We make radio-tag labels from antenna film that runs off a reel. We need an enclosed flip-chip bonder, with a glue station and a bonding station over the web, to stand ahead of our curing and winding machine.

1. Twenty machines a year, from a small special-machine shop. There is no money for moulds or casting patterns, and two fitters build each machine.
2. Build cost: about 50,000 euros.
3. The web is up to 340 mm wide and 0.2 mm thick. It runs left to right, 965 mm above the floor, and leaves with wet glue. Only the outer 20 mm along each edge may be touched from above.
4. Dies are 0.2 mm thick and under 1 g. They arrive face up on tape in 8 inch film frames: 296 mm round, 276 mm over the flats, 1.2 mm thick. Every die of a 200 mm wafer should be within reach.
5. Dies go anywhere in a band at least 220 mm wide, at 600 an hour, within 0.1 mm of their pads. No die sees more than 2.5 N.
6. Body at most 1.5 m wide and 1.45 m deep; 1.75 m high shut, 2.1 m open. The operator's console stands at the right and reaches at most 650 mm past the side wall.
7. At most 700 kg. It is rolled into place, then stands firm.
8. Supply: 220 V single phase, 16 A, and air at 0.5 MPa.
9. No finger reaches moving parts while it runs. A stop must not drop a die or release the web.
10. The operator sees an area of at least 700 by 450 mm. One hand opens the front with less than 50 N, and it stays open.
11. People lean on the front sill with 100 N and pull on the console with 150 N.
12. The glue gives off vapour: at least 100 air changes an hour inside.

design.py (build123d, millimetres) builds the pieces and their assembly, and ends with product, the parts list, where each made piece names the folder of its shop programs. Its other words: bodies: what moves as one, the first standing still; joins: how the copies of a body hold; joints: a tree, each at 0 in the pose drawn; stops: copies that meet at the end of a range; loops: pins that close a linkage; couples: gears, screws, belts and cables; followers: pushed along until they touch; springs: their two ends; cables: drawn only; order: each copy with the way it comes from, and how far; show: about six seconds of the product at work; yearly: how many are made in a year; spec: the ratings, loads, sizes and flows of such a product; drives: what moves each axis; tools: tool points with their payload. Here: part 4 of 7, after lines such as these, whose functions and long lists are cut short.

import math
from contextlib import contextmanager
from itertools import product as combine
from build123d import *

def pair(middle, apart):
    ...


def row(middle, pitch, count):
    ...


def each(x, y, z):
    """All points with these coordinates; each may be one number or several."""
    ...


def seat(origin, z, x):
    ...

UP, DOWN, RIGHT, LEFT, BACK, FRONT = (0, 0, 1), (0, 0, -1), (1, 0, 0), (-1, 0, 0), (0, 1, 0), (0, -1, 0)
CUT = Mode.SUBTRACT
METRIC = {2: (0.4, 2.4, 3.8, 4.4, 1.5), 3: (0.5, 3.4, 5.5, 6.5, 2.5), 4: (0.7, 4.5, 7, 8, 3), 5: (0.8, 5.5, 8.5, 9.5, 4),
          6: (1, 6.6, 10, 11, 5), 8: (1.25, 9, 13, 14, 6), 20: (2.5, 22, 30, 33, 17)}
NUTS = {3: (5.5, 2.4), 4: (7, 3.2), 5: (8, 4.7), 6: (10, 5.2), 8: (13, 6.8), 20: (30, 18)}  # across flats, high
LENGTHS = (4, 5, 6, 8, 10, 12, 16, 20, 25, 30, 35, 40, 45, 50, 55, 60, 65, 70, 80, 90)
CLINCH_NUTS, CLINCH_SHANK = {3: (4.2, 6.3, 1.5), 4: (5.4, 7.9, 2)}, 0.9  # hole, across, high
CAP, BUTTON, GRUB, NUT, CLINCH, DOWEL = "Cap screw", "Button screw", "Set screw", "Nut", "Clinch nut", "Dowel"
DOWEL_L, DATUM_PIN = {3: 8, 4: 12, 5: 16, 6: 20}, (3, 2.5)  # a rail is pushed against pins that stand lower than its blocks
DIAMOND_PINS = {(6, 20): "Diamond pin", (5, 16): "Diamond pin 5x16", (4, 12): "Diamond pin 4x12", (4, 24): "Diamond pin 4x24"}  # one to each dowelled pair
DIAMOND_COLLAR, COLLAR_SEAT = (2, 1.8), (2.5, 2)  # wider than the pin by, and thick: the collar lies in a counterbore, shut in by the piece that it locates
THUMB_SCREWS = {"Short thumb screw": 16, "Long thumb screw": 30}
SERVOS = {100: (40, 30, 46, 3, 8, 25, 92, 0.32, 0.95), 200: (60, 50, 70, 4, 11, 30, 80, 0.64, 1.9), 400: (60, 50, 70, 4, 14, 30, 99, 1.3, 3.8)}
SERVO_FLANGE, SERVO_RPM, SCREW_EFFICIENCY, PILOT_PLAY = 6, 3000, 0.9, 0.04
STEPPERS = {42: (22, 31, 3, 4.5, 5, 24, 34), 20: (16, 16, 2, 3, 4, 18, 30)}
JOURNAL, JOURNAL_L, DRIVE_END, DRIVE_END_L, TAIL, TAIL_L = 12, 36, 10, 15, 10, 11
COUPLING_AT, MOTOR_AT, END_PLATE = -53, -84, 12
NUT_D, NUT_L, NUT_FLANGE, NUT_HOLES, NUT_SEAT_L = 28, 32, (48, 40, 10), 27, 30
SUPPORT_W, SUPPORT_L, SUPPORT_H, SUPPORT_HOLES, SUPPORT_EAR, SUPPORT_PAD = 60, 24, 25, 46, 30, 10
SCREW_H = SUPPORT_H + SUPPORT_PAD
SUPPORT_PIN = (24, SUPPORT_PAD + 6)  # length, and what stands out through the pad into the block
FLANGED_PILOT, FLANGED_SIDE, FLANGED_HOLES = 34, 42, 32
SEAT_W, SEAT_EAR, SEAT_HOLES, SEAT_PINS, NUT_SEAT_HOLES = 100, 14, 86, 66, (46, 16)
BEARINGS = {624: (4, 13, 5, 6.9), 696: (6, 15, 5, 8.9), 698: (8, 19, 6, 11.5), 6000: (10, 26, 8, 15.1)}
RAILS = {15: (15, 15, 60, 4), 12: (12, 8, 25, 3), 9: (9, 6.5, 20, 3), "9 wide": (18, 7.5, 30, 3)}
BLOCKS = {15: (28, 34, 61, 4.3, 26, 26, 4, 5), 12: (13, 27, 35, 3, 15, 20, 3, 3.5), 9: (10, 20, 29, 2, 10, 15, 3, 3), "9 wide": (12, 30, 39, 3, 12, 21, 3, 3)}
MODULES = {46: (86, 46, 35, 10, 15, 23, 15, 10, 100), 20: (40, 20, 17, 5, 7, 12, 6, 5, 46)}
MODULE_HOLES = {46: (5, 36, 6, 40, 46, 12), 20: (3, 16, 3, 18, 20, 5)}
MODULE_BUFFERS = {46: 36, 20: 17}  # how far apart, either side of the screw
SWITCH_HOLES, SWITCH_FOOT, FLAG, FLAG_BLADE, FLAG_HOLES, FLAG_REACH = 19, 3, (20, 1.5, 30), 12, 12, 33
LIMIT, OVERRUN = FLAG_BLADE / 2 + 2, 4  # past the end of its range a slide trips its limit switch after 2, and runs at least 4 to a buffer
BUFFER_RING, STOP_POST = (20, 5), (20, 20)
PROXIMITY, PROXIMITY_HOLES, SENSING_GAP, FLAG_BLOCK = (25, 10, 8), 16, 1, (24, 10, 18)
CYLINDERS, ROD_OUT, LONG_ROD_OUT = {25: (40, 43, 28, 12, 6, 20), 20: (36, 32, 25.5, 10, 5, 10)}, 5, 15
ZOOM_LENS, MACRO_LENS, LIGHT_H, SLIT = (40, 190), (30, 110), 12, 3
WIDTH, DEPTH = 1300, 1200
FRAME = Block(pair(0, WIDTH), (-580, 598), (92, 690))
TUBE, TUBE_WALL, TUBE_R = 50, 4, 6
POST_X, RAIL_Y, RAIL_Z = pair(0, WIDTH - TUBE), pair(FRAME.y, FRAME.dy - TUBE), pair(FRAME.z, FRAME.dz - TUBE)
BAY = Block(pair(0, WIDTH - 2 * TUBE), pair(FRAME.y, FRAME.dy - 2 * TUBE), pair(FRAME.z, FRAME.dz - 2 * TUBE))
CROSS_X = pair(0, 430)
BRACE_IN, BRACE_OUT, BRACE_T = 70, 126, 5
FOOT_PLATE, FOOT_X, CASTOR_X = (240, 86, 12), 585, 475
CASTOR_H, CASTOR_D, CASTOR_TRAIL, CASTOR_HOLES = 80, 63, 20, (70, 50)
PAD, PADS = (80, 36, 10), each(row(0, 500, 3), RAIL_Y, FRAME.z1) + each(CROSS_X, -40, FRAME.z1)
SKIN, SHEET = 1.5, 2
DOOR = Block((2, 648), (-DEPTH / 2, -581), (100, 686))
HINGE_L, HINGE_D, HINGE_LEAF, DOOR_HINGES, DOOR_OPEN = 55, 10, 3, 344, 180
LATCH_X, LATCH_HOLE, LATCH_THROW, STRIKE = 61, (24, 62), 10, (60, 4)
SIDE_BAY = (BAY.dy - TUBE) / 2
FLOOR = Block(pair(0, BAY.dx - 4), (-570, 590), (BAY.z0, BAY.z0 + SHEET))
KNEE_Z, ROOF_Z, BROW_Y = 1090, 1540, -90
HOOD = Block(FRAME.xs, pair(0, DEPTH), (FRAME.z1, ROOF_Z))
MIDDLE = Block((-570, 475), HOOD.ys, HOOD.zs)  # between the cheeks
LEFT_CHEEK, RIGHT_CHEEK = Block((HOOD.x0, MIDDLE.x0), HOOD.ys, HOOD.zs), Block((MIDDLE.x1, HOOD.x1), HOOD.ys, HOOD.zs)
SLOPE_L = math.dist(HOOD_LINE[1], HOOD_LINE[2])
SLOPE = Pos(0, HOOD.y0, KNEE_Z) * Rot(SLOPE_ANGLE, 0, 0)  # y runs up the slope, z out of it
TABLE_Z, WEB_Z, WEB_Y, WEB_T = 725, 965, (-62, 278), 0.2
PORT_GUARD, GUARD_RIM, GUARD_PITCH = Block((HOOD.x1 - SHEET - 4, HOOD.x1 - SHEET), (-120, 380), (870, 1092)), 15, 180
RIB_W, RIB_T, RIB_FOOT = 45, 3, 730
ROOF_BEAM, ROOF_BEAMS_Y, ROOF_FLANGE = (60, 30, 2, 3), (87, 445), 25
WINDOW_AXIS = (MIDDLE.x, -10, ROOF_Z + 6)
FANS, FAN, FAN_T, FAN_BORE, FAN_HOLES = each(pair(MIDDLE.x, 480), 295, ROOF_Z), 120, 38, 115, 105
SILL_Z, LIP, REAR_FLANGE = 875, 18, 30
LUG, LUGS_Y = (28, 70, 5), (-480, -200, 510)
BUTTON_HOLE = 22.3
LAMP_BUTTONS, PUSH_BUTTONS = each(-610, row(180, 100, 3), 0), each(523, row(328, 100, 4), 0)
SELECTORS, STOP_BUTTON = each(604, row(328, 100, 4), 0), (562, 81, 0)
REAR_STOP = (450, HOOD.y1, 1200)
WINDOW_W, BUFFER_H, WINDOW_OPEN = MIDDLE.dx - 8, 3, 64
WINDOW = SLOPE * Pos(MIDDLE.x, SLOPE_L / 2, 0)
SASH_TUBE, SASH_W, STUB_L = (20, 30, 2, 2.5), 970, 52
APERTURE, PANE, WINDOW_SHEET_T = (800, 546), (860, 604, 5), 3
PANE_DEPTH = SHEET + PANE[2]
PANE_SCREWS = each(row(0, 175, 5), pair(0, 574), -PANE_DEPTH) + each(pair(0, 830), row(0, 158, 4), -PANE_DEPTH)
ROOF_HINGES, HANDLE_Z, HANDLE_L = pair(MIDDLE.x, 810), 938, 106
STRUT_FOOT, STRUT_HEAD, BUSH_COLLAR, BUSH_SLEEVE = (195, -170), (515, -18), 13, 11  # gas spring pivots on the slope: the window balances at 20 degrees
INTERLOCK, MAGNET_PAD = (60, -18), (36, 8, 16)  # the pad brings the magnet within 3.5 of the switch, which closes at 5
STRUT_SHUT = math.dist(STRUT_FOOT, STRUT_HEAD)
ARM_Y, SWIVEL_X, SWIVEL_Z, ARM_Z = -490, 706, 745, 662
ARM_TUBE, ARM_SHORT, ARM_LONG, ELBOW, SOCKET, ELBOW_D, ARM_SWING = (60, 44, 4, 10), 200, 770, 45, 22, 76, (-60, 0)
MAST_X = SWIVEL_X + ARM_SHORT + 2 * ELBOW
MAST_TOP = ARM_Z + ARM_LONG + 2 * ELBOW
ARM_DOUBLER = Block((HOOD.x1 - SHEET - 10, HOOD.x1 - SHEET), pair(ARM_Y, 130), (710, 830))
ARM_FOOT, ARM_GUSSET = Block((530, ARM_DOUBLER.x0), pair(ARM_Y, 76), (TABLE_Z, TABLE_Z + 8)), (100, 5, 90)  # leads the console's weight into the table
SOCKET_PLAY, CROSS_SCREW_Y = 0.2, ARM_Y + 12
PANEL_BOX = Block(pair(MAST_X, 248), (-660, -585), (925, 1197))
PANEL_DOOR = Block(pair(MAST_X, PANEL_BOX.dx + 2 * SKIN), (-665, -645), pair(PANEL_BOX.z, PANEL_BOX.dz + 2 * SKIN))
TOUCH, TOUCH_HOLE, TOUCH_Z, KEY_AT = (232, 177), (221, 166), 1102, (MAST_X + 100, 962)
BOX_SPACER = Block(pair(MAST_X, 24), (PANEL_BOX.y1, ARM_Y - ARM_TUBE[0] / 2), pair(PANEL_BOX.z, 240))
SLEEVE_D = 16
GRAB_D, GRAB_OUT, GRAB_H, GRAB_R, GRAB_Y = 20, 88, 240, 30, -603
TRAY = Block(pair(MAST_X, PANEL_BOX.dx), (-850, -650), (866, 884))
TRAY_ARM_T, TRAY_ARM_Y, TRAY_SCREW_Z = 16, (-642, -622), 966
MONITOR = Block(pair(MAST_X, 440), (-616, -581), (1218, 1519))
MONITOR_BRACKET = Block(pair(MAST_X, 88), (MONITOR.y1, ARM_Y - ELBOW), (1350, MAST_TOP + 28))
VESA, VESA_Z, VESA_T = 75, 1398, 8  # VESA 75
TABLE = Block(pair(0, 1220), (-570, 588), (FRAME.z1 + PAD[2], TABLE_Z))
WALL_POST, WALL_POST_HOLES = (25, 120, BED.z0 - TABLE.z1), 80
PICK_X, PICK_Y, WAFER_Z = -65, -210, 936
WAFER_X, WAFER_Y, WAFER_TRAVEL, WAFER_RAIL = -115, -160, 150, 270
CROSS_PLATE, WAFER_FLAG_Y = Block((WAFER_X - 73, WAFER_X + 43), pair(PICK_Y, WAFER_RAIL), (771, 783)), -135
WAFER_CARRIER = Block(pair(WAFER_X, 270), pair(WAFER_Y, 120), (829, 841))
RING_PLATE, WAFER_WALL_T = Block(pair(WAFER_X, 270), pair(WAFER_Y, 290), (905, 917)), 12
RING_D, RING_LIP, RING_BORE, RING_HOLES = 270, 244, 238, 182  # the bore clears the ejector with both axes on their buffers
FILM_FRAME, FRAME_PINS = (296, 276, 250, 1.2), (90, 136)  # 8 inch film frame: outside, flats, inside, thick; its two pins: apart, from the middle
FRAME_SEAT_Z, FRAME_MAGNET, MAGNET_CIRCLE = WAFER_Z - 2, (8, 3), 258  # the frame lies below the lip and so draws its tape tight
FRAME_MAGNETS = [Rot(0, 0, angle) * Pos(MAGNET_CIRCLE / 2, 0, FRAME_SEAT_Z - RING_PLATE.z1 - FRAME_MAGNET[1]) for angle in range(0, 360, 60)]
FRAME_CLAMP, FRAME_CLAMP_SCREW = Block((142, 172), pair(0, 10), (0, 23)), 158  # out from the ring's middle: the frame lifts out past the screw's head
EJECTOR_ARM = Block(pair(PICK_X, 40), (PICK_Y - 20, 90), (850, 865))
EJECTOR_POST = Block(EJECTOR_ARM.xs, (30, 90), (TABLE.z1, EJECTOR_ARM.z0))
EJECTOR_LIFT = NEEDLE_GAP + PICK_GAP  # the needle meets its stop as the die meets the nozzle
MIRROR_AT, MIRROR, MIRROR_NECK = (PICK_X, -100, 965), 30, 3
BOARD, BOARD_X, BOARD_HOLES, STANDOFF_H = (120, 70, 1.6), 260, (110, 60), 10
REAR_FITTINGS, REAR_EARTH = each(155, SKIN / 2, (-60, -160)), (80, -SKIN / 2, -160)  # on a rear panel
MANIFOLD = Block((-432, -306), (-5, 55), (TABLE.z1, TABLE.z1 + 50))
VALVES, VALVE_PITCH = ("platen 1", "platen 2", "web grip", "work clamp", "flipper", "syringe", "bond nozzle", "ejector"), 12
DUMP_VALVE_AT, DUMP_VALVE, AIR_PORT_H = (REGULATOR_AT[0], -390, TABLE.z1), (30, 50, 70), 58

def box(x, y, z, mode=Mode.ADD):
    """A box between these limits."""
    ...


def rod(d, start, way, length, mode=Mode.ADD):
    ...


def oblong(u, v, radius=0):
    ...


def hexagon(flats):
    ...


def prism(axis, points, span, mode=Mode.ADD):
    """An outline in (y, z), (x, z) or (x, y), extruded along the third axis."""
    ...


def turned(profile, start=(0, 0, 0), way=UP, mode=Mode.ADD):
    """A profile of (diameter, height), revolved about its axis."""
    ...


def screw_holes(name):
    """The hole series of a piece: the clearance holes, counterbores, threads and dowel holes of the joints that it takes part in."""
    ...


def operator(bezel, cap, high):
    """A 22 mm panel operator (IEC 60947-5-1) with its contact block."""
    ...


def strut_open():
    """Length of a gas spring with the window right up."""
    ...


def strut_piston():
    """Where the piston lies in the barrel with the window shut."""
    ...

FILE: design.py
def make_isolator():
    with BuildPart() as piece:
        operator(44, 30, 8)
        prism("z", oblong(pair(0, 9), pair(0, 34), 3), (8, 24))
    return piece.part


def make_mains_inlet():
    with BuildPart() as piece:
        operator(34, 27, 18)
        rod(22, (0, 0, 18), DOWN, 13, CUT)
        with PolarLocations(6, 3):
            rod(3, (0, 0, 5), UP, 11)
    return piece.part


def make_network_socket():
    with BuildPart() as piece:
        operator(30, 22, 8)
        box(pair(0, 12), pair(0, 8), (-6, 8), CUT)
    return piece.part


def make_air_inlet():
    """A hand valve that shuts the supply off and exhausts the machine"""
    with BuildPart() as piece:
        box(pair(0, 30), pair(0, 30), (0, 40))
        turned([(0, -24), (16, -24), (16, -14), (22, -14), (22, 0), (21, 0), (21, 52), (0, 52)])
        rod(28, (0, -15, 20), FRONT, 8)
        box(pair(0, 8), (-37, -23), pair(20, 36))  # the knob, with the eye for a padlock
        rod(7, (-4, -30, 31), RIGHT, 8, CUT)
        turned([(0, -24), (8.1, -24), (8.1, -8), (6, -8), (6, 32), (12.1, 32), (12.1, 52), (0, 52)], mode=CUT)
    return piece.part


def make_standoff():
    with BuildPart() as piece:
        prism("z", hexagon(5.5), (0, STANDOFF_H))
        rod(3, (0, 0, 0), DOWN, 5)
        screw_holes("Standoff")
    return piece.part


def make_distribution_board():
    with BuildPart() as piece:
        prism("z", oblong(pair(0, BOARD[0]), pair(0, BOARD[1])), (0, BOARD[2]))
        screw_holes("Distribution board")
    return piece.part


def make_valve_manifold():
    with BuildPart() as piece:
        b = MANIFOLD
        box(pair(0, b.dx), pair(0, b.dy), (0, 20))
        with Locations(*each(row(0, VALVE_PITCH, len(VALVES)), 0, (b.dz + 20) / 2)):
            Box(10.5, b.dy - 6, b.dz - 20)
        screw_holes("Valve manifold")
    return piece.part


def make_filter_regulator():
    with BuildPart() as piece:
        box(pair(0, 64), pair(0, 40), (0, 4))
        turned([(0, 4), (36, 4), (36, 45), (42, 45), (42, 70), (28, 70), (28, 92, 3), (0, 92)])
        screw_holes("Filter regulator")
    return piece.part


def make_dump_valve():
    with BuildPart() as piece:
        wide, long, high = DUMP_VALVE
        box(pair(0, wide + 24), pair(0, long), (0, 4))
        box(pair(0, wide), pair(0, long), (0, high))
        prism("z", oblong(pair(0, 22), pair(0, 30), 3), (high, high + 30))  # the coil
        rod(14, (-wide / 2, 0, high / 2), LEFT, 24)  # the silencer
        screw_holes("Dump valve")
    return piece.part


def make_earth_stud():
    with BuildPart() as piece:
        rod(12, (0, 0, 0), UP, 2)
        rod(6, (0, 0, 0), UP, 16)
        prism("z", hexagon(10), (6, 11))
    return piece.part


def make_earth_screw():
    with BuildPart() as piece:
        prism("z", hexagon(10), (0, 6))
        rod(6, (0, 0, -10), UP, 26)
    return piece.part


# ---------------------------------------------------------------- Putting together
PLACES, WHERE, BODY_OF, BENCH_OF, HOLES, FASTENERS, POSTS, CHAINS, UNITS, SWITCHES, PINS, CAMERAS = ({} for _ in range(12))
ORDER, JOINS, JOINTS, STOPS, COUPLES, DRIVES, LOOPS, FOLLOWERS, SPRINGS, CABLES = ([] for _ in range(10))
BENCHES = [ORDER]


def listed(v):
    return [round(c, 6) + 0.0 for c in Vector(v)]


def point(on, p):
    return (on * Pos(Vector(p))).position


def toward(on, way):
    return point(on, way) - on.position


def copies(name, shape):
    return [place * shape for place in PLACES[name]]


def step(names, way, travel, **how):
    """One step of assembly; without a way the copies come with those of the step before."""
    if way is None:
        BENCHES[-1][-1]["put"] += names
    elif "path" in how:
        BENCHES[-1].append({"put": list(names), "path": [listed(Vector(way) * travel), *map(listed, how["path"])]})
    else:
        BENCHES[-1].append({"put": list(names), "from": listed(way), "travel": travel, **how})


def enter(name, place, body):
    PLACES.setdefault(name, []).append(place)
    copy = f"{name}-{len(PLACES[name])}"
    WHERE[copy], BODY_OF[copy], BENCH_OF[copy] = place, body, BENCHES[-1]
    return copy


def put(name, place, body="frame", way=UP, travel=60, **how):
    """Places the next copy of a piece on a body, coming from that way."""
    copy = enter(name, place, body)
    step([copy], way, travel, **how)
    return copy


def step_after(host, names, way, travel):
    """Clinch nuts and studs go into their piece before anything else comes near it."""
    steps = BENCH_OF[host]
    steps.insert(next(k for k, entry in enumerate(steps, 1) if host in entry.get("put", [])), {"put": list(names), "from": listed(way), "travel": travel})


def join(how, copy, *others):
    JOINS.extend([copy, other, how] for other in others)
    return copy


@contextmanager
def bench(name, way, travel, **how):
    """A group that is built aside and then put in as one."""
    BENCHES.append([])
    yield
    steps = BENCHES.pop()
    BENCHES[-1].append({"group": name, "steps": steps})
    step(["@" + name], way, travel, **how)


def hole(copy, kind, d, start, way, length):
    """Adds a hole, given in the machine's frame, to the hole series of that copy's piece."""
    home = WHERE[copy].inverse()
    entry = (kind, d, tuple(round(c, 3) + 0.0 for c in point(home, start)), tuple(listed(toward(home, way))), round(length, 3))
    series = HOLES.setdefault(copy.rpartition("-")[0], [])
    if entry not in series:
        series.append(entry)


def tapped(copy, d, mouth, way, depth, blind=False):
    hole(copy, "thread", d, mouth, way, depth)
    if blind:
        hole(copy, "pilot", round(d - METRIC[d][0] + 0.01, 1), mouth, way, math.ceil(depth + 3 * METRIC[d][0]))


def fastener(kind, d, length, at, way, body):
    name = f"{kind} {'' if kind == DOWEL else 'M'}{d:g}" + (f"x{length:g}" if length else "")
    FASTENERS[name] = (kind, d, length)
    return enter(name, Plane(origin=at, z_dir=way).location, body)


def bolt(d, top, base, points, way, grip, deep=None, sheet=None, thread=None, sunk=False, nut=False, head=CAP, long=None, on=Location(), singly=False, **how):
    """Screws through top, which is grip thick, into base. The points lie on base; the heads lie toward way.
    deep: the thread that base offers; sheet: a wall that the screw runs out of; neither: a blind hole, tapped thread deep if given. sunk: counterbored.
    long: a length that it shares with its neighbours. Sheet that is thinner than the screw takes clinch nuts. Screws on moving axes, fans and hinges get medium thread locker."""
    pitch, clear, _, counterbore, _ = METRIC[d]
    way, sink = toward(on, way), d + 0.5 if sunk is True else sunk
    clinched = sheet and sheet < d and not nut
    if long:
        length = long
    elif sheet:
        length = min(n for n in LENGTHS if n >= grip - sink + sheet + (NUTS[d][1] + pitch if nut else CLINCH_NUTS[d][2] if clinched else 0.5))
    elif deep or sunk is True:
        bite = min(deep - 0.5, (2 if sunk else 2.2) * d) if deep else 2 * d
        length = max(n for n in LENGTHS if n <= grip - sink + bite)
        sink = max(sink, grip + min(bite, 1.5 * d) - length) if sunk is True else sink
    else:
        length = min(n for n in LENGTHS if n >= grip - sink + 1.5 * d)
    screws, nuts = [], []
    for p in (point(on, p) for p in points):
        for copy in top if isinstance(top, list) else [top]:
            hole(copy, "clear", clear, p, way, grip)
        if sink:
            hole(top[0] if isinstance(top, list) else top, "sink", counterbore, p + way * (grip - sink), way, sink)
        if nut:
            hole(base, "clear", clear, p, -way, sheet)
            nuts.append(fastener(NUT, d, 0, p - way * sheet, -way, BODY_OF[base]))
        elif clinched:
            hole(base, "clear", CLINCH_NUTS[d][0], p, -way, sheet)
            nuts.append(join("press", fastener(CLINCH, d, 0, p - way * sheet, -way, BODY_OF[base]), base))
        else:
            tapped(base, d, p, -way, sheet or deep or thread or math.ceil(length - grip + sink + 2 * pitch), not (sheet or deep))
        screws.append(fastener(head, d, length, p + way * (grip - sink), way, BODY_OF[base]))
    for batch in [[screw] for screw in screws] if singly else [screws]:
        step(batch, way, length + sink + 2, **how)
    if nut:
        step(nuts, -way, 50)
    elif clinched:
        step_after(base, nuts, -way, 3)
    return screws


def set_screw(d, length, host, tip, way, wall, under=1):
    """A set screw whose tip bears on a shaft; its thread runs from under the tip out through the wall."""
    tip, way = Vector(tip), Vector(way)
    tapped(host, d, tip + way * wall, -way, wall + under)
    copy = fastener(GRUB, d, length, tip + way * length, way, BODY_OF[host])
    step([copy], way, wall + 2)
    return copy


def reamed(copy, d, mouth, way, depth, blind=False):
    hole(copy, "ream", d, mouth, way, depth + blind)
    if blind:
        hole(copy, "pilot", d - 0.2, mouth, way, depth + 3)

def dowels(d, base, points, way=UP, through=None, length=None, out=None, behind=False, diamond=False, on=Location()):
    """Pins pressed into reamed holes of base, half their length standing out unless out is given. behind: driven through from the far side.
    diamond: the way to the round pin of the pair. Their m6 oversize is not drawn"""
    way, length, pins = toward(on, way), length or DOWEL_L[d], []
    out = out or length / 2
    for p in (point(on, p) for p in points):
        reamed(base, d, p, -way, through or length - out, not through)
        if diamond:
            hole(base, "sink", d + COLLAR_SEAT[0], p, -way, COLLAR_SEAT[1])
        pins.append(join("press", enter(DIAMOND_PINS[d, length], seat(p, way, toward(on, diamond)), BODY_OF[base]) if diamond else fastener(DOWEL, d, length, p + way * (out - length), way, BODY_OF[base]), base))
        PINS[pins[-1]] = (d, p, way, out)
    step(pins, -way if behind else way, length + 2 if behind else length - out + 2)
    return pins


def located(pins, copy, through=None, above=0):
    """Reams that copy to sit on the pins; above: how far it lies over their foot."""
    for d, p, way, out in (PINS[pin] for pin in pins):
        reamed(copy, d, p + way * above, way, through or out - above, not through)
    return copy


def pin_pair(d, base, points, *fit, **how):
    """A round and a diamond pin in one base, or in one each: the diamond takes up the error in their distance."""
    bases, (first, second) = base if isinstance(base, list) else [base], points
    return dowels(d, bases[0], [first], *fit, **how) + dowels(d, bases[-1], [second], *fit, diamond=tuple(Vector(first) - Vector(second)), **how)


def fit_thumb_screw(name, base, at, way, grip, deep):
    tapped(base, 4, at, -Vector(way), deep)
    put(name, Plane(origin=Vector(at) + Vector(way) * grip, z_dir=way).location, BODY_OF[base], way, THUMB_SCREWS[name] + 2)


def joint(name, kind, on, at, axis, limits=None, **more):
    """A joint that moves the body of the same name."""
    JOINTS.append({"name": name, "type": kind, "on": on, "moves": name, "at": listed(at), "axis": listed(axis), **({"range": list(limits)} if limits else {}), **more})
    return name


def stop(name, at, *between):
    STOPS.append({"joint": name, "at": at, "between": list(between)})


def drive(name, by, rated, peak, speed):
    UNITS[name] = by[0]
    DRIVES.append({"joint": name, "by": list(by), "rated": rated, "peak": peak, "speed": speed, "brake": False})


def fit_guide(name, size, length, at, base, blocks, deep=None, pinned=True, side=-1):
    """Screws a rail down, against datum pins on that side unless it has a shoulder or no partner, and slides its blocks on; blocks lists (place along the rail, body)."""
    (wide, high, pitch, screw), (pin, out) = RAILS[size], DATUM_PIN
    places = row(0, pitch, (length - 10) // pitch + 1)
    if pinned:
        dowels(pin, base, each((places[0], *[0] * (length > 300), places[-1]), side * (wide + pin) / 2, 0), through=deep, out=out, on=at)
    track = put(f"{name} rail", at, BODY_OF[base], toward(at, UP), 30)
    bolt(screw, track, base, each(places, 0, 0), UP, high, deep=deep, sunk=screw + 0.5, on=at)
    return [put(f"{name} block", at * Pos(x, 0, 0), body, toward(at, LEFT), x + length / 2 + BLOCKS[size][2] / 2 + 2) for x, body in sorted(blocks, reverse=True)]


def square_to_blocks(plate, thick, blocks):
    """A pin beside each block of the master rail sets the plate square to it."""
    high, wide = BLOCKS[15][:2]
    dowels(4, plate, [point(WHERE[block], (0, -wide / 2 - 2, high)) for block in blocks], DOWN, thick, thick + 4, 4, behind=True)


def bolt_to_blocks(size, plate, thick, blocks):
    high, _, _, _, along, across, screw, deep = BLOCKS[size]
    for block in blocks:
        bolt(screw, plate, block, each(pair(0, along), pair(0, across), high), UP, thick, deep=deep, sunk=True, on=WHERE[block])


def fit_bearing(number, at, shaft_body, housing, way, travel=20):
    """Goes on by its inner ring; the outer ring slips into its seat."""
    inner = put(f"Inner ring {number}", at, shaft_body, way, travel)
    put(f"Outer ring {number}", at, BODY_OF[housing], None)
    return inner


def fit_tail_bearing(screw, length, housing):
    at = WHERE[screw] * Pos(0, 0, length)
    fit_bearing(6000, at, BODY_OF[screw], housing, toward(at, UP), 30)
    join("snap", put("Circlip", at * Pos(0, 0, BEARINGS[6000][2]), BODY_OF[screw], toward(at, UP), 20), screw)


def fit_ball_screw(name, piece, at, nut_z, lead, way, travel):
    """The screw, on a hinge of its own, and its nut on the slide of that name."""
    slide = next(j for j in JOINTS if j["name"] == name)
    spindle = joint(f"{name} screw", "hinge", slide["on"], at.position, toward(at, UP))
    screw, nut = put(f"{piece} screw", at, spindle, way, travel), put(f"{piece} nut", at * Pos(0, 0, nut_z), name, None)
    COUPLES.append({"follows": spindle, "drive": name, "ratio": -360 / lead * round(toward(at, UP).dot(Vector(slide["axis"]))), "between": [screw, nut], "unit": True})
    return screw, nut


def bolt_nut(nut, nut_seat):
    bolt(5, nut, nut_seat, each(pair(0, NUT_HOLES), pair(0, NUT_HOLES), 0), DOWN, NUT_FLANGE[2], head=BUTTON, on=WHERE[nut])  # the heads stay lower than the buffer


def fit_flanged_support(name, at, plate):
    housing = put("Flanged support", at, BODY_OF[plate], toward(at, DOWN))
    put("Flanged support bearings", at, f"{name} screw", None)
    bolt(4, housing, plate, each(pair(0, FLANGED_HOLES), pair(0, FLANGED_HOLES), -END_PLATE), DOWN, SUPPORT_L - END_PLATE, deep=END_PLATE, on=at)
    return housing


def fit_servo(name, watts, lead, screw, mount, end=DRIVE_END, turn=0):
    """Coupling and servo, in line with the screw."""
    _, _, circle, size, shaft, _, _, rated, peak = SERVOS[watts]
    at, spindle, square = WHERE[screw], BODY_OF[screw], pair(0, circle / math.sqrt(2))
    hub = join("clamp", put(f"Coupling {end}x{shaft}", at * Pos(0, 0, COUPLING_AT), spindle, toward(at, DOWN)), screw)
    flange = at * Pos(0, 0, MOTOR_AT) * Rot(0, 0, turn)
    motor, rotor = put(f"Servo {watts} W", flange, BODY_OF[mount], toward(at, DOWN), 35), join("clamp", put(f"Rotor {watts} W", flange, spindle, None), hub)
    bolt(size, motor, mount, each(square, square, 0), DOWN, SERVO_FLANGE, deep=END_PLATE, on=flange)
    newtons = 2000 * math.pi * SCREW_EFFICIENCY / lead
    drive(name, (motor, rotor), int(rated * newtons), int(peak * newtons), lead * SERVO_RPM / 60)


def fit_stepper(side, at, mount, thick, body, sunk=False):
    _, pitch, screw, deep = STEPPERS[side][:4]
    motor = put(f"Stepper {side}", at, BODY_OF[mount], toward(at, DOWN), 30), put(f"Stepper rotor {side}", at, body, None)
    bolt(screw, mount, motor[0], each(pair(0, pitch), pair(0, pitch), 0), UP, thick, deep=deep, sunk=sunk, on=at)
    return motor


def fit_traverse(name, piece, at, length, lead, nut_z, plate, thick, buffer_at_tail):
    """A ball screw between dowelled support blocks on a plate, with its 400 W servo, a buffer ring at one end and a stop post at the other. Gives the nut seat."""
    along, far = toward(at, UP), at * Pos(0, 0, length + SUPPORT_L)
    reach = next(j for j in JOINTS if j["name"] == name)["range"][1] + OVERRUN + STOP_POST[0] / 2
    foot = point(at, (0, -SCREW_H, nut_z - NUT_FLANGE[2] - reach if buffer_at_tail else nut_z + NUT_SEAT_L + reach))
    tapped(plate, 8, foot, DOWN, thick)
    put("Stop post", Pos(foot), travel=15)
    pins = [pin_pair(4, plate, each(pair(0, 28), -SCREW_H, -SUPPORT_L / 2), BACK, thick, *SUPPORT_PIN, on=place) for place in (at, far)]
    pads = [located(two, put("Support pad", place), SUPPORT_PAD) for two, place in zip(pins, (at, far))]
    with bench(f"{name} drive", UP, 80):
        screw, nut = fit_ball_screw(name, piece, at, nut_z, lead, UP, 60)
        nut_seat = put("Traverse nut seat", WHERE[nut], name, along, length - nut_z + 20)
        bolt_nut(nut, nut_seat)
        buffer = put("Tail buffer", at * Pos(0, 0, length), way=along) if buffer_at_tail else put("End buffer", at, way=-along)
        blocks = [put("Fixed support", at, way=-along)]
        put("Fixed support bearings", at, BODY_OF[screw], None)
        blocks.append(put("Floating support", far, way=along))
        join("glue", buffer, blocks[buffer_at_tail])
        fit_tail_bearing(screw, length, blocks[1])
    for block, pad, two in zip(blocks, pads, pins):
        located(two, block, above=SUPPORT_PAD)
        bolt(6, [block, pad], plate, each(pair(0, SUPPORT_HOLES), -SCREW_H, -SUPPORT_L / 2), BACK, SUPPORT_EAR + SUPPORT_PAD, deep=thick, on=WHERE[block])
    pins = pin_pair(5, plate, each(pair(0, SEAT_PINS), -SCREW_H, MOTOR_AT + END_PLATE / 2), BACK, thick, on=at)
    mount = located(pins, put("Motor seat", at * Pos(0, 0, MOTOR_AT)))
    bolt(6, mount, plate, each(pair(0, SEAT_HOLES), -SCREW_H, END_PLATE / 2), BACK, SEAT_EAR, deep=thick, on=WHERE[mount])
    fit_servo(name, 400, lead, screw, mount, turn=90)
    return nut_seat


def fit_module(name, piece, size, watts, lead, at, carriage_z, base, holes_z, deep, buffer, ends):
    """A bought U-rail module with its servo, and a pair of buffers at these ends of its rail. Gives the carriage."""
    floor, axis = MODULES[size][3], MODULES[size][5]
    track = put(piece, at, BODY_OF[base])
    screw, carriage = fit_ball_screw(name, piece, at, carriage_z, lead, None, 0)
    bolt(MODULE_HOLES[size][0], track, base, each(pair(0, MODULE_HOLES[size][1]), -axis, holes_z), BACK, floor, deep=deep, sunk=MODULE_HOLES[size][0] + 0.5, on=at)
    fit_servo(name, watts, lead, screw, track, MODULES[size][7])
    for x, z in combine(pair(0, MODULE_BUFFERS[size]), ends):
        join("glue", put(buffer, at * Pos(x, 0, z) * Rot(0, 180 * (z > 0), 0), BODY_OF[base]), track)
    return carriage


def bolt_to_carriage(size, plate, thick, carriage):
    screw, across, along, deep = MODULE_HOLES[size][2:]
    bolt(screw, plate, carriage, each(pair(0, across), MODULES[size][1] - MODULES[size][5], pair(0, along)), BACK, thick, deep=deep, sunk=True, on=WHERE[carriage])


def fit_switches(axis, base, points, up, along, deep=None):
    for p in points:
        at = seat(p, up, along)
        SWITCHES.setdefault(axis, []).append(put("Slotted switch", at, BODY_OF[base], up, 20))
        bolt(3, SWITCHES[axis][-1], base, each(0, pair(0, SWITCH_HOLES), 0), UP, SWITCH_FOOT, deep=deep, on=at)


def fit_flag(base, p, out, tip, way=None):
    at = seat(p, -Vector(tip), Vector(tip).cross(Vector(out)))
    bolt(3, put("Flag", at, BODY_OF[base], way or -Vector(tip), 12), base, each(pair(0, FLAG_HOLES), 0, 0), BACK, FLAG[1], on=at)


def fit_hanging_flag(plate, thick, p, out):
    """A flag on a block under the plate; p is the middle of the top edge of the face that carries it."""
    at = seat(Vector(p) - Vector(out) * (FLAG_BLOCK[1] / 2), UP, Vector(out).cross(Vector(UP)))
    block = put("Flag block", at * Pos(0, 0, -FLAG_BLOCK[2] / 2), BODY_OF[plate], DOWN)
    bolt(3, plate, block, each(pair(0, FLAG_HOLES), 0, 0), UP, thick, sunk=True, thread=6, on=at)
    fit_flag(block, Vector(p) + (0, 0, FLAG_REACH - MODULES[46][1]), out, DOWN, out)


def switch_places(flag, travel):
    """Lower limit, home and upper limit."""
    return flag + travel[0] - LIMIT, flag + travel[0] + 30, flag + travel[1] + LIMIT


def fit_port(host, mouth, way, depth, name="Hose fitting"):
    tapped(host, 5, mouth, -Vector(way), depth)
    return put(name, Plane(origin=mouth, z_dir=way).location, BODY_OF[host], way, 10)


def fit_camera(name, piece, length, foot, clamp, slit, way, grip, deep, mirror=None):
    """Lens, camera and ring light in a split clamp; slit is the middle of the slit where the screw crosses it. Behind a mirror the lens lies along x."""
    body, axis = BODY_OF[clamp], RIGHT if mirror else UP
    at = seat(foot, axis, BACK) if mirror else Pos(foot)
    join("clamp", put(piece, at, body, axis, length), clamp)
    bolt(4, clamp, clamp, [Vector(slit) - Vector(way) * (SLIT / 2)], way, grip + SLIT, deep=deep)
    camera = put("Camera", at * Pos(0, 0, length), body, axis, 10)
    if mirror:
        put("Mirror head", Pos(mirror), body, LEFT, 10)
        at = seat(Vector(mirror) + (0, 0, MIRROR / 2), DOWN, RIGHT)
    CAMERAS[name] = camera, put("Ring light", at, body, toward(at, DOWN), 8)


def fit_cylinder(name, piece, size, at, base, thick, ports, unused=0):
    side, length, pitch, _, _, stroke = CYLINDERS[size]
    joint(name, "slide", BODY_OF[base], at.position, DOWN, (0, stroke - unused))
    unit = put(f"{piece} cylinder", at, BODY_OF[base]), put(f"{piece} piston", at, name, None)
    bolt(4, unit[0], base, each(pair(0, pitch), pair(0, pitch), 0), UP, length, deep=thick, sunk=True, on=at)
    for z in (11, 13 + stroke):
        fit_port(unit[0], point(at, Vector(ports) * (side / 2) + (0, 0, z)), ports, (side - size) / 2 + 1, "Throttle")
    push = int(0.5 * math.pi * size ** 2 / 4)  # at 0.5 MPa
    drive(name, unit, push, push, 100)
    return unit[1]


def fit_frame():
    """MIG-welded from tube and plate, then powder coated as one."""
    plates = {(i, j): put("Foot plate", Pos(i * (WIDTH - FOOT_PLATE[0]) / 2, RAIL_Y[j > 0], FRAME.z0 - FOOT_PLATE[2] / 2) * Rot(0, 0, 90 - 90 * i)) for i in (-1, 1) for j in (-1, 1)}
    posts = {(i, j): join("weld", put("Corner post", seat((POST_X[i > 0], RAIL_Y[j > 0], FRAME.z), BACK, UP)), plates[i, j]) for i, j in plates}
    long, short = {}, {}
    for level, (name, z) in enumerate(zip(("Bottom rail", "Top rail"), RAIL_Z)):
        for j, y in zip((-1, 1), RAIL_Y):
            long[j, level] = join("weld", put(name, Pos(0, y, z), way=(0, j, 0)), posts[-1, j], posts[1, j])
        for i, x in zip((-1, 1), POST_X):
            short[i, level] = join("weld", put("Side rail" if level else "Cross rail", seat((x, FRAME.y, z), UP, BACK), way=(i, 0, 0)), posts[i, -1], posts[i, 1])
        for x in CROSS_X:
            short[x, level] = join("weld", put("Cross rail", seat((x, FRAME.y, z), DOWN if level else UP, BACK)), long[-1, level], long[1, level])
    for i, x in zip((-1, 1), POST_X):
        middle = join("weld", put("Middle post", seat((x, FRAME.y, FRAME.z), (i, 0, 0), UP), way=(i, 0, 0)), short[i, 0], short[i, 1])
        for j, y in zip((-1, 1), pair(FRAME.y, SIDE_BAY + TUBE)):
            join("weld", put("Side panel", Pos(i * (WIDTH / 2 - 2 - BRACE_T - SKIN / 2), y, FRAME.z), way=(i, 0, 0)), middle, posts[i, j], short[i, 0], short[i, 1])
            for level, k in enumerate((1, -1)):
                corner = (i * (WIDTH / 2 - 2 - BRACE_T / 2), BAY.ys[j > 0], BAY.zs[level])
                join("weld", put("Frame brace", seat(corner, (-j * k, 0, 0), (0, -j, 0)), way=(i, 0, 0)), posts[i, j], short[i, level])
    join("weld", put("Door strike", Pos(0, FRAME.y0 + STRIKE[1] / 2 + TUBE_R, FRAME.z), way=FRONT), long[-1, 0], long[-1, 1])
    for x, y, z in PADS:
        across = x in CROSS_X
        join("weld", put("Table pad", Pos(x, y, z + PAD[2] / 2) * Rot(0, 0, 90 * across)), short[x, 1] if across else long[1 if y > 0 else -1, 1])
    for n, ((i, j), plate) in enumerate(plates.items(), 1):
        y = RAIL_Y[j > 0]
        at = Pos(i * CASTOR_X, y, CASTOR_H)
        swivel = joint(f"castor {n}", "hinge", "frame", at.position, UP)
        wheel = joint(f"castor wheel {n}", "hinge", swivel, point(at, (-CASTOR_TRAIL, 0, CASTOR_D / 2 - CASTOR_H)), BACK)
        castor = put("Castor plate", at, way=DOWN)
        put("Castor fork", at, swivel, None)
        put("Castor wheel", at, wheel, None)
        for side in pair(0, CASTOR_HOLES[1]):
            bolt(8, castor, plate, each(pair(0, CASTOR_HOLES[0]), side, 0), DOWN, 4, deep=FOOT_PLATE[2], on=at, path=[(0, side, 0)])
        tapped(plate, 20, (i * FOOT_X, y, CASTOR_H), UP, FOOT_PLATE[2])
        with bench(f"foot {n}", DOWN, 60):
            put("Levelling foot", Pos(i * FOOT_X, y, 0))
            step([fastener(NUT, 20, 0, (i * FOOT_X, y, CASTOR_H), DOWN, "frame")], UP, 80)
    put("Cabinet floor", FLOOR.at, way=BACK, travel=FLOOR.dy + 20)


def fit_operator(name, at, thick, body="frame"):
    put(name, at, body, toward(at, UP), 45)
    put("Panel nut", at * Pos(0, 0, -thick - 4), body, toward(at, DOWN), 40)


def fit_port_guard(i, side):
    g, inward = PORT_GUARD, Vector(-i, 0, 0)
    guard = put("Port guard", Pos(i * g.x, g.y, g.z), way=inward)
    points = [Vector(p) for p in each(i * HOOD.x1, row(g.y, GUARD_PITCH, 3), pair(g.z, g.dz - 2 * GUARD_RIM))]
    for p in points:
        hole(side, "clear", 4, p, inward, SHEET)
        hole(guard, "clear", 5, (i * g.x - g.dx / 2, p.Y, p.Z), RIGHT, g.dx)
    step_after(side, [join("press", enter("Guard stud", seat(p, inward, BACK), "frame"), side) for p in points], -inward, 14)
    step([fastener(NUT, 4, 0, p + inward * (SHEET + g.dx), inward, "frame") for p in points], inward, 10)


def fit_hood():
    with bench("hood", UP, 900):
        cheeks, ribs, sides = {}, {}, {}
        for i, hand, block, x in ((-1, "Left", LEFT_CHEEK, MIDDLE.x0), (1, "Right", RIGHT_CHEEK, MIDDLE.x1)):
            sides[i] = put(f"{hand} side", block.at)
            cheeks[i] = join("weld", put(f"{hand} cheek", block.at), sides[i])
            ribs[i] = join("weld", put("Cheek rib", Pos(x + i * RIB_T / 2, HOOD.y, HOOD.z), way=(-i, 0, 0)), cheeks[i])
            for y in LUGS_Y:
                join("weld", put("Hood lug", Pos(i * (HOOD.x1 - SHEET - LUG[0] / 2), y, HOOD.z0 + LUG[2] / 2), way=(-i, 0, 0)), sides[i])
        for y in ROOF_BEAMS_Y:
            join("weld", put("Roof beam", Pos(MIDDLE.x, y, ROOF_Z - ROOF_BEAM[1] / 2)), *ribs.values())
        _, roof, _ = (join("weld", put(f"{name} roof strip", MIDDLE.at), *ribs.values()) for name in ("Front", "Fan", "Rear"))
        sill = join("weld", put("Front panel", MIDDLE.at, way=FRONT), *ribs.values())
        for n, centre in enumerate(FANS, 1):
            at = Pos(centre) * Pos(0, 0, -SHEET)
            name = joint(f"fan {n}", "hinge", "frame", centre, UP)
            fan = put("Fan", at, way=DOWN)
            drive(name, (fan, put("Fan rotor", at, name, None)), 0.02, 0.03, 16200)
            bolt(4, [put("Fan guard", Pos(centre)), roof], fan, each(pair(0, FAN_HOLES), pair(0, FAN_HOLES), 0), UP, SHEET + 3, deep=8, head=BUTTON, on=at)
            bolt(4, put("Fan guard", at * Pos(0, 0, -FAN_T - 3), way=DOWN), fan, each(pair(0, FAN_HOLES), pair(0, FAN_HOLES), -FAN_T), DOWN, 3, deep=8, head=BUTTON, on=at)
        for name, points in (("Push button", LAMP_BUTTONS + PUSH_BUTTONS), ("Selector", SELECTORS), ("Stop button", [STOP_BUTTON])):
            for p in points:
                fit_operator(name, SLOPE * Pos(p), SHEET)
        for i, side in sides.items():
            fit_port_guard(i, side)
        at = SLOPE * Pos(MIDDLE.x1, *INTERLOCK) * Rot(0, 0, 90)
        bolt(4, put("Window switch", at, way=LEFT), ribs[1], each(pair(0, 22), 0, 0), BACK, 13, sheet=RIB_T, sunk=5, on=at)
    for n, (i, y) in enumerate(combine((-1, 1), LUGS_Y), 1):
        bolt(4, f"Hood lug-{n}", f"Side rail-{1 + (i > 0)}", each(i * (HOOD.x1 - SHEET - LUG[0] / 2), pair(y, 40), HOOD.z0), UP, LUG[2], sheet=TUBE_WALL, path=[(0, 0, 330 if y < 0 else 520), (-i * 200, 0, 0)])
    for x in pair(MIDDLE.x, 700):
        bumper = join("glue", put("Bumper", seat((x, HOOD.y0 + 11, SILL_Z), DOWN, RIGHT)), sill)
    fit_arm_bracket()
    fit_window(bumper)


def fit_arm_bracket():
    """Goes in through the window's opening."""
    way_in = [(-280, 0, 0), (0, 0, 250), (0, -300, 0)]
    with bench("arm bracket", UP, 30, path=way_in):
        doubler = put("Arm doubler", ARM_DOUBLER.at)
        foot = join("weld", put("Arm foot", ARM_FOOT.at, way=LEFT), doubler)
        for y in pair(ARM_Y, ARM_FOOT.dy - 16):
            join("weld", put("Arm gusset", Pos(ARM_FOOT.x1, y, ARM_FOOT.z1)), doubler, foot)
    bolt(8, foot, "Table plate-1", each((ARM_FOOT.x0 + 15, TABLE.x1 - 20), ARM_Y, TABLE_Z), UP, ARM_FOOT.dz, path=way_in)


def fit_hood_back():
    inside = HOOD.y1 - SHEET
    with bench("hood back", BACK, 60):
        back = put("Hood back", Pos(0, inside + SHEET / 2, HOOD.z - SHEET / 2))
        hole(back, "clear", BUTTON_HOLE, REAR_STOP, FRONT, SHEET)
        fit_operator("Emergency stop", seat(REAR_STOP, BACK, RIGHT), SHEET)
    for i, side in ((-1, "Left side-1"), (1, "Right side-1")):
        bolt(4, back, side, each(i * (HOOD.x1 - 19), inside, row(HOOD.z, 360, 3)), BACK, SHEET, sheet=SHEET, head=BUTTON)
    bolt(4, back, "Rear roof strip-1", each(pair(0, 500), inside, ROOF_Z - 16), BACK, SHEET, sheet=SHEET, head=BUTTON)


def fit_window(bumper):
    name = joint("window", "hinge", "frame", WINDOW_AXIS, LEFT, (0, WINDOW_OPEN))
    out, (wide, deep, wall, _) = toward(SLOPE, UP), SASH_TUBE
    with bench("window", out, 120):
        sheet = put("Window sheet", WINDOW * Pos(0, 0, -PANE_DEPTH - WINDOW_SHEET_T / 2), name, out)
        rails = [join("weld", put("Sash rail", WINDOW * Pos(0, y, -deep / 2), name, out), sheet) for y in pair(0, SLOPE_L - wide)]
        stiles, skin = [], put("Window skin", MIDDLE.at, name, out)
        top = join("weld", put("Window top", MIDDLE.at, name), skin)
        for hand, x in zip(("Left", "Right"), pair(0, SASH_W - wide)):
            stiles.append(join("weld", put(f"{hand} stile", WINDOW * seat((x, 0, -deep / 2), UP, BACK), name, out), skin, sheet, *rails))
            join("weld", put("Knee stub", seat((MIDDLE.x + x, HOOD.y0 + deep / 2, KNEE_Z - STUB_L / 2), FRONT, UP), name, FRONT), skin, stiles[-1])
            join("weld", put("Brow stub", seat((MIDDLE.x + x, BROW_Y + STUB_L / 2, ROOF_Z - deep / 2), UP, BACK), name, UP), skin, top, stiles[-1])
        magnet_at = SLOPE * Pos(MIDDLE.x + SASH_W / 2 + MAGNET_PAD[1], *INTERLOCK) * Rot(0, 0, -90)
        pad = join("weld", put("Magnet pad", magnet_at, name, RIGHT), stiles[1])
        put("Pane", WINDOW * Pos(0, 0, -SHEET - PANE[2] / 2), name, out)
        bolt(4, put("Pane bezel", WINDOW * Pos(0, 0, -SHEET / 2), name, out), sheet, PANE_SCREWS, UP, PANE_DEPTH, sheet=WINDOW_SHEET_T, head=BUTTON, on=WINDOW)
        handle = put("Bow handle", Pos(MIDDLE.x, HOOD.y0, HANDLE_Z), name, FRONT)
        bolt(5, skin, handle, each(pair(MIDDLE.x, HANDLE_L), HOOD.y0, HANDLE_Z), BACK, SHEET, deep=10, head=BUTTON)
        bolt(4, put("Window magnet", magnet_at, name, RIGHT), pad, each(pair(0, 22), 0, 0), BACK, 13, deep=MAGNET_PAD[1], sunk=4.5, on=magnet_at)
    stop(name, 0, skin, bumper)
    for x in ROOF_HINGES:
        at = seat((x, *WINDOW_AXIS[1:]), RIGHT, BACK)
        fixed, leaf = put("Roof hinge", at), put("Roof hinge leaf", at, name, None)
        for copy, base, side in ((fixed, "Front roof strip-1", 1), (leaf, top, -1)):
            bolt(5, copy, base, each(pair(x, 34), WINDOW_AXIS[1] + 18 * side, ROOF_Z), UP, 4, sheet=SHEET, nut=True, head=BUTTON)
    for n, (i, x) in enumerate(zip((-1, 1), MIDDLE.xs)):
        stile_x, inward, length = MIDDLE.x + i * SASH_W / 2, Vector(-i, 0, 0), BUSH_COLLAR + BUSH_SLEEVE
        foot, head = (point(SLOPE, ((x + stile_x) / 2, *p)) for p in (STRUT_FOOT, STRUT_HEAD))
        piston = joint(f"gas spring rod {n + 1}", "hinge", "frame", foot, RIGHT)
        barrel = joint(f"gas spring {n + 1}", "slide", piston, head, (head - foot).normalized(), (0, strut_open() - STRUT_SHUT))
        LOOPS.append({"between": [barrel, name], "at": listed(head), "axis": RIGHT})
        on_rib, on_stile, at = point(SLOPE, (x, *STRUT_FOOT)), point(SLOPE, (stile_x, *STRUT_HEAD)), seat(head, foot - head, RIGHT)
        with bench(barrel, BACK, 150, path=[(0, 0, 70), (0, 900, 0)]):  # through the open back of the hood
            strut = put("Gas spring", at, barrel), put("Gas spring rod", at, piston, None)
            bushes = put("Pivot bush", seat(on_rib, inward, BACK), "frame", -inward), put("Pivot bush", seat(on_stile, -inward, BACK), name, inward)
            for bush, way in zip(bushes, (inward, -inward)):  # a screw's head keeps the eye on
                step([fastener(BUTTON, 5, 10, point(WHERE[bush], (0, 0, length)), way, BODY_OF[bush])], way, 12)
        bolt(5, f"Cheek rib-{n + 1}", bushes[0], [on_rib], -inward, RIB_T, deep=length, head=BUTTON)
        bolt(5, stiles[n], bushes[1], [on_stile], inward, wide, deep=length, sunk=wide - wall)
        SPRINGS.append({"copy": strut[1], "from": [barrel, listed(point(at, (0, 0, strut_piston()[0])))], "to": ["frame", listed(foot)]})
        stop(name, WINDOW_OPEN, *strut)


def fit_doors():
    for n, (i, hand, fittings) in enumerate(((-1, "left", ("Air inlet", "Network socket")), (1, "right", ("Isolator", "Mains inlet")))):
        with bench(f"{hand} rear panel", BACK, 60):
            at = Pos(i * DOOR.x, FRAME.y1 + SKIN / 2, DOOR.z)
            panel = put("Rear panel", at)
            for fitting, mouth in zip(fittings, REAR_FITTINGS):
                hole(panel, "clear", BUTTON_HOLE, point(at, mouth), FRONT, SKIN)
                fit_operator(fitting, at * seat(mouth, BACK, RIGHT), SKIN)
        for rail, z in zip(("Bottom rail-2", "Top rail-2"), RAIL_Z):
            bolt(4, panel, rail, each(pair(i * DOOR.x, 460), FRAME.y1, z), BACK, SKIN, sheet=TUBE_WALL, head=BUTTON)
        axis, hinges = (i * (WIDTH / 2 + HINGE_LEAF), DOOR.y0 - HINGE_LEAF), []
        name = joint(f"{hand} door", "hinge", "frame", (*axis, DOOR.z), (0, 0, i), (0, DOOR_OPEN), after={f"{hand} latch": LATCH_THROW})
        with bench(name, (i, 0, 0), LATCH_THROW + 2, path=[(0, -80, 0)]):
            door = put("Cabinet door", seat((i * DOOR.x, DOOR.y0, DOOR.z), BACK, (i, 0, 0)), name)
            for z in pair(DOOR.z, DOOR_HINGES):
                at = seat((*axis, z), (0, 0, i), (i, 0, 0))
                hinges.append((put("Door hinge", at, way=FRONT), put("Door hinge leaf", at, name, None)))
                bolt(4, hinges[-1][1], door, each(-19, HINGE_LEAF, pair(0, 34)), FRONT, HINGE_LEAF, sheet=SKIN, nut=True, head=BUTTON, on=at)
            at = seat((i * LATCH_X, DOOR.y0, DOOR.z), BACK, (i, 0, 0))
            latch = join("snap", put("Door latch", at, name, BACK), door), put("Latch bolt", at, f"{hand} latch", None)
        for fixed, _ in hinges:
            bolt(4, fixed, f"Corner post-{1 + 2 * n}", each(-HINGE_LEAF, 44, pair(0, 34)), RIGHT, HINGE_LEAF, sheet=TUBE_WALL, head=BUTTON, on=WHERE[fixed])
        stop(name, DOOR_OPEN, *hinges[0])
        joint(f"{hand} latch", "slide", name, point(at, (0, 0, 27)), (i, 0, 0), (0, LATCH_THROW), holds_by=list(latch))


def fit_console():
    name, at = "console", Pos(SWIVEL_X, ARM_Y, SWIVEL_Z)
    swivel = put("Wall swivel", at, way=RIGHT), put("Swivel elbow", at, name, None)
    joint(name, "hinge", "frame", at.position, UP, ARM_SWING, holds_by=list(swivel))
    bolt(8, [swivel[0], "Right side-1"], "Arm doubler-1", each(ARM_DOUBLER.x1, pair(ARM_Y, 96), (SWIVEL_Z - 13, SWIVEL_Z + 46)), RIGHT, 10 + SHEET, deep=ARM_DOUBLER.dx)
    side, wall = ARM_TUBE[0] / 2, ARM_TUBE[2]

    def pin(fitting, profile, x, z):
        """A screw across the socket, beside the cables, keeps the tube in; a set screw takes up its play."""
        way, half = Vector(DOWN if z == ARM_Z else LEFT), (ARM_TUBE[1] + SOCKET_PLAY) / 2
        bolt(6, [fitting, profile], fitting, [Vector(x, CROSS_SCREW_Y, z) - way * half], way, ELBOW_D / 2 + half, deep=ELBOW_D / 2 - half, sunk=10)
        set_screw(6, 8, fitting, (x, ARM_Y + side, z), BACK, ELBOW_D / 2 - side, 0)

    arm = put("Arm tube", Pos(SWIVEL_X + ELBOW + ARM_SHORT / 2, ARM_Y, ARM_Z), name, RIGHT)
    pin(swivel[1], arm, SWIVEL_X + ELBOW + SOCKET / 2, ARM_Z)
    corner = put("Arm elbow", seat((MAST_X, ARM_Y, ARM_Z), UP, LEFT), name, RIGHT)
    pin(corner, arm, MAST_X - ELBOW - SOCKET / 2, ARM_Z)
    mast = put("Mast tube", seat((MAST_X, ARM_Y, (ARM_Z + MAST_TOP) / 2), LEFT, UP), name)
    pin(corner, mast, MAST_X, ARM_Z + ELBOW + SOCKET / 2)
    head = put("Head elbow", seat((MAST_X, ARM_Y, MAST_TOP), DOWN, FRONT), name)
    pin(head, mast, MAST_X, MAST_TOP - ELBOW - SOCKET / 2)
    b = MONITOR_BRACKET
    bracket = put("Monitor bracket", b.at, name, FRONT)
    bolt(5, bracket, head, each(pair(MAST_X, 38), b.y1, pair(MAST_TOP, 38)), FRONT, b.dy, deep=8, sunk=True)
    monitor = put("Monitor", MONITOR.at, name, FRONT)
    put("Monitor screen", MONITOR.at, name, None)
    bolt(4, bracket, monitor, each(pair(MAST_X, VESA), b.y0, pair(VESA_Z, VESA)), BACK, VESA_T, deep=9)
    spacer = put("Box spacer", BOX_SPACER.at, name, FRONT)
    heights = pair(BOX_SPACER.z, BOX_SPACER.dz - 30)
    bolt(6, mast, spacer, each(MAST_X, BOX_SPACER.y1, heights), BACK, 2 * side, sunk=2 * side - wall)
    for z in heights:
        join("snap", put("Hole plug", seat((MAST_X, ARM_Y + side, z), BACK, RIGHT), name, BACK, 10), mast)
    with bench("panel box", FRONT, 100):
        case = put("Panel box", seat((MAST_X, PANEL_BOX.y1, PANEL_BOX.z), FRONT, RIGHT), name)
        for i, x in zip((-1, 1), PANEL_BOX.xs):
            join("weld", put("Grab handle", seat((x, GRAB_Y, PANEL_BOX.z), FRONT, (i, 0, 0)), name, (i, 0, 0)), case)
    bolt(6, case, spacer, each(MAST_X, BOX_SPACER.y0, heights), FRONT, SHEET)
    for copy in (case, spacer, mast):  # the touch panel's cable
        hole(copy, "clear", SLEEVE_D, (MAST_X, BOX_SPACER.y1 + wall, PANEL_BOX.z), FRONT, BOX_SPACER.dy + wall + SHEET)
    join("glue", put("Cable sleeve", seat((MAST_X, BOX_SPACER.y0 - 6, PANEL_BOX.z), BACK, RIGHT), name, FRONT, 90), spacer)
    tray = put("Keyboard tray", Pos(TRAY.x, TRAY.y, TRAY.z0), name, FRONT)
    for i, x in zip((-1, 1), PANEL_BOX.xs):
        bar = put("Tray arm", Pos(x + i * TRAY_ARM_T / 2, TRAY_ARM_Y[1], TRAY.z0), name, (i, 0, 0))
        bolt(5, bar, case, each(x, sum(TRAY_ARM_Y) / 2, (TRAY_SCREW_Z, TRAY_SCREW_Z - 24)), (i, 0, 0), TRAY_ARM_T, sheet=SHEET, nut=True, head=BUTTON)
        bolt(4, tray, bar, each(x, pair(TRAY.y, 150), TRAY.z0 + 11.5), (-i, 0, 0), SKIN, deep=TRAY_ARM_T, head=BUTTON)
    with bench("panel door", FRONT, 60):
        door = put("Panel door", seat((MAST_X, PANEL_DOOR.y0, PANEL_DOOR.z), BACK, RIGHT), name)
        at = seat((MAST_X, PANEL_DOOR.y0, TOUCH_Z), FRONT, RIGHT)
        panel = join("snap", put("Touch panel", at, name, FRONT), door)
        join("glue", put("Touch screen", at, name, None), panel)
        fit_operator("Key switch", seat((KEY_AT[0], PANEL_DOOR.y0, KEY_AT[1]), FRONT, RIGHT), SKIN, name)
    for i, x in zip((-1, 1), PANEL_BOX.xs):
        bolt(4, door, case, each(x, PANEL_DOOR.y1 - 7, pair(PANEL_BOX.z + 20, 150)), (i, 0, 0), SKIN, sheet=SHEET, head=BUTTON)


def stand(piece, at, feet, dowelled=False):
    """A post or wall on the table, screwed from below. One that carries a locating pin stands on a dowel in line with it."""
    pins = dowels(6, "Table plate-1", [(at.position.X, at.position.Y, TABLE.z1)], through=TABLE.dz) if dowelled else []
    copy = located(pins, put(piece, at))
    bolt(8, "Table plate-1", copy, [(x, y, TABLE.z1) for x, y, *_ in feet], DOWN, TABLE.dz)
    return copy


def wall_posts(points):
    return [stand("Wall post", Pos(x, y, TABLE.z1 + WALL_POST[2] / 2), each(x, pair(y, WALL_POST_HOLES), 0), (x, y) in (points[0], points[-1])) for x, y in points]


def lay_on_posts(piece, block, posts):
    """A plate, dowelled to its first and last post and screwed to all."""
    tops = [point(WHERE[post], (0, 0, WALL_POST[2] / 2)) for post in posts]
    pins = pin_pair(6, [posts[0], posts[-1]], (tops[0], tops[-1]))
    plate = located(pins, put(piece, block.at), block.dz)
    for post, top in zip(posts, tops):
        bolt(8, plate, post, each(top.X, pair(top.Y, WALL_POST_HOLES), top.Z), UP, block.dz, sunk=True, thread=16)
    return plate


def fit_wafer_ring(plate, body):
    """Magnets draw the film frame onto the ledge, two pins set its angle and two straps hold it."""
    at, c, (apart, pin_y) = Pos(WAFER_X, WAFER_Y, RING_PLATE.z1), FRAME_CLAMP, FRAME_PINS
    ring = put("Wafer ring", at, body)
    bolt(4, ring, plate, each(pair(0, RING_HOLES), pair(0, RING_HOLES), 0), UP, FRAME_SEAT_Z - RING_PLATE.z1, deep=RING_PLATE.dz, sunk=True, on=at)
    magnets = [join("glue", put("Frame magnet", at * place, body, travel=10), ring) for place in FRAME_MAGNETS]
    dowels(4, plate, each(pair(0, apart), pin_y, 0), UP, RING_PLATE.dz, 30, 21, on=at)
    join("magnet", put("Film frame", Pos(WAFER_X, WAFER_Y, FRAME_SEAT_Z), body, travel=10), *magnets)
    for place in (at * Rot(0, 0, angle) for angle in (-135, -45)):
        put("Frame clamp", place * c.at, body)
        fit_thumb_screw("Long thumb screw", plate, point(place, (FRAME_CLAMP_SCREW, 0, 0)), UP, c.dz, RING_PLATE.dz)

def fit_wafer_table():
    axis, ends = MODULES[46][5], pair(WAFER_RAIL / 2, WAFER_RAIL - 30)
    x_range, y_range = pair(PICK_X - WAFER_X, WAFER_TRAVEL), pair(PICK_Y - WAFER_Y, WAFER_TRAVEL)
    across = joint("wafer x", "slide", "frame", (WAFER_X, PICK_Y, CROSS_PLATE.z0), RIGHT, x_range)
    at = seat((PICK_X - WAFER_RAIL / 2, PICK_Y, TABLE.z1 + axis), RIGHT, BACK)
    carriage = fit_module(across, "Wafer module", 46, 100, 10, at, WAFER_X - at.position.X, "Table plate-1", ends, TABLE.dz, "Wafer buffer", (0, WAFER_RAIL))
    fit_switches(across, "Table plate-1", each(switch_places(WAFER_X, x_range), WAFER_FLAG_Y + FLAG[1] / 2, TABLE.z1), UP, RIGHT)
    with bench("cross plate", UP, 60):
        plate = put("Cross plate", CROSS_PLATE.at, across)
        fit_hanging_flag(plate, CROSS_PLATE.dz, (WAFER_X, WAFER_FLAG_Y, CROSS_PLATE.z0), BACK)
    bolt_to_carriage(46, plate, CROSS_PLATE.dz, carriage)
    along = joint("wafer y", "slide", across, (WAFER_X, WAFER_Y, WAFER_CARRIER.z0), BACK, y_range)
    at, switch_x = seat((WAFER_X, CROSS_PLATE.y0, CROSS_PLATE.z1 + axis), BACK, LEFT), CROSS_PLATE.x0 + 15
    carriage = fit_module(along, "Wafer module", 46, 100, 10, at, WAFER_Y - CROSS_PLATE.y0, plate, ends, CROSS_PLATE.dz, "Wafer buffer", (0, WAFER_RAIL))
    fit_switches(along, plate, each(switch_x, switch_places(WAFER_Y, y_range), CROSS_PLATE.z1), UP, BACK, CROSS_PLATE.dz)
    with bench("wafer carrier", UP, 60):
        carrier = put("Wafer carrier", WAFER_CARRIER.at, along)
        walls = {x: put("Wafer wall", Pos(x, WAFER_Y, (WAFER_CARRIER.z1 + RING_PLATE.z0) / 2), along) for x in pair(WAFER_X, WAFER_CARRIER.dx - WAFER_WALL_T)}
        for x, wall in walls.items():
            bolt(5, carrier, wall, each(x, pair(WAFER_Y, 90), WAFER_CARRIER.z1), DOWN, WAFER_CARRIER.dz)
        fit_hanging_flag(carrier, WAFER_CARRIER.dz, (switch_x + FLAG[1] / 2, WAFER_Y, WAFER_CARRIER.z0), LEFT)
    bolt_to_carriage(46, carrier, WAFER_CARRIER.dz, carriage)
    arm, at = put("Ejector arm", EJECTOR_ARM.at), Pos(PICK_X, PICK_Y, EJECTOR_ARM.z1)
    bolt(6, arm, "Ejector post-1", each(PICK_X, pair(EJECTOR_POST.y, 36), EJECTOR_ARM.z0), UP, EJECTOR_ARM.dz)
    needle = joint("ejector", "slide", "frame", (PICK_X, PICK_Y, WAFER_Z), UP, (0, EJECTOR_LIFT))
    ejector = put("Ejector", at), put("Ejector needle", at, needle, None)
    bolt(4, ejector[0], arm, each(pair(0, 28), pair(0, 28), 0), UP, 6, deep=EJECTOR_ARM.dz, on=at)
    drive(needle, ejector, 5, 12, 50)
    top = put("Ring plate", RING_PLATE.at, along)
    for x, wall in walls.items():
        bolt(5, top, wall, each(x, pair(WAFER_Y, 90), RING_PLATE.z0), UP, RING_PLATE.dz, sunk=True)
    fit_wafer_ring(top, along)
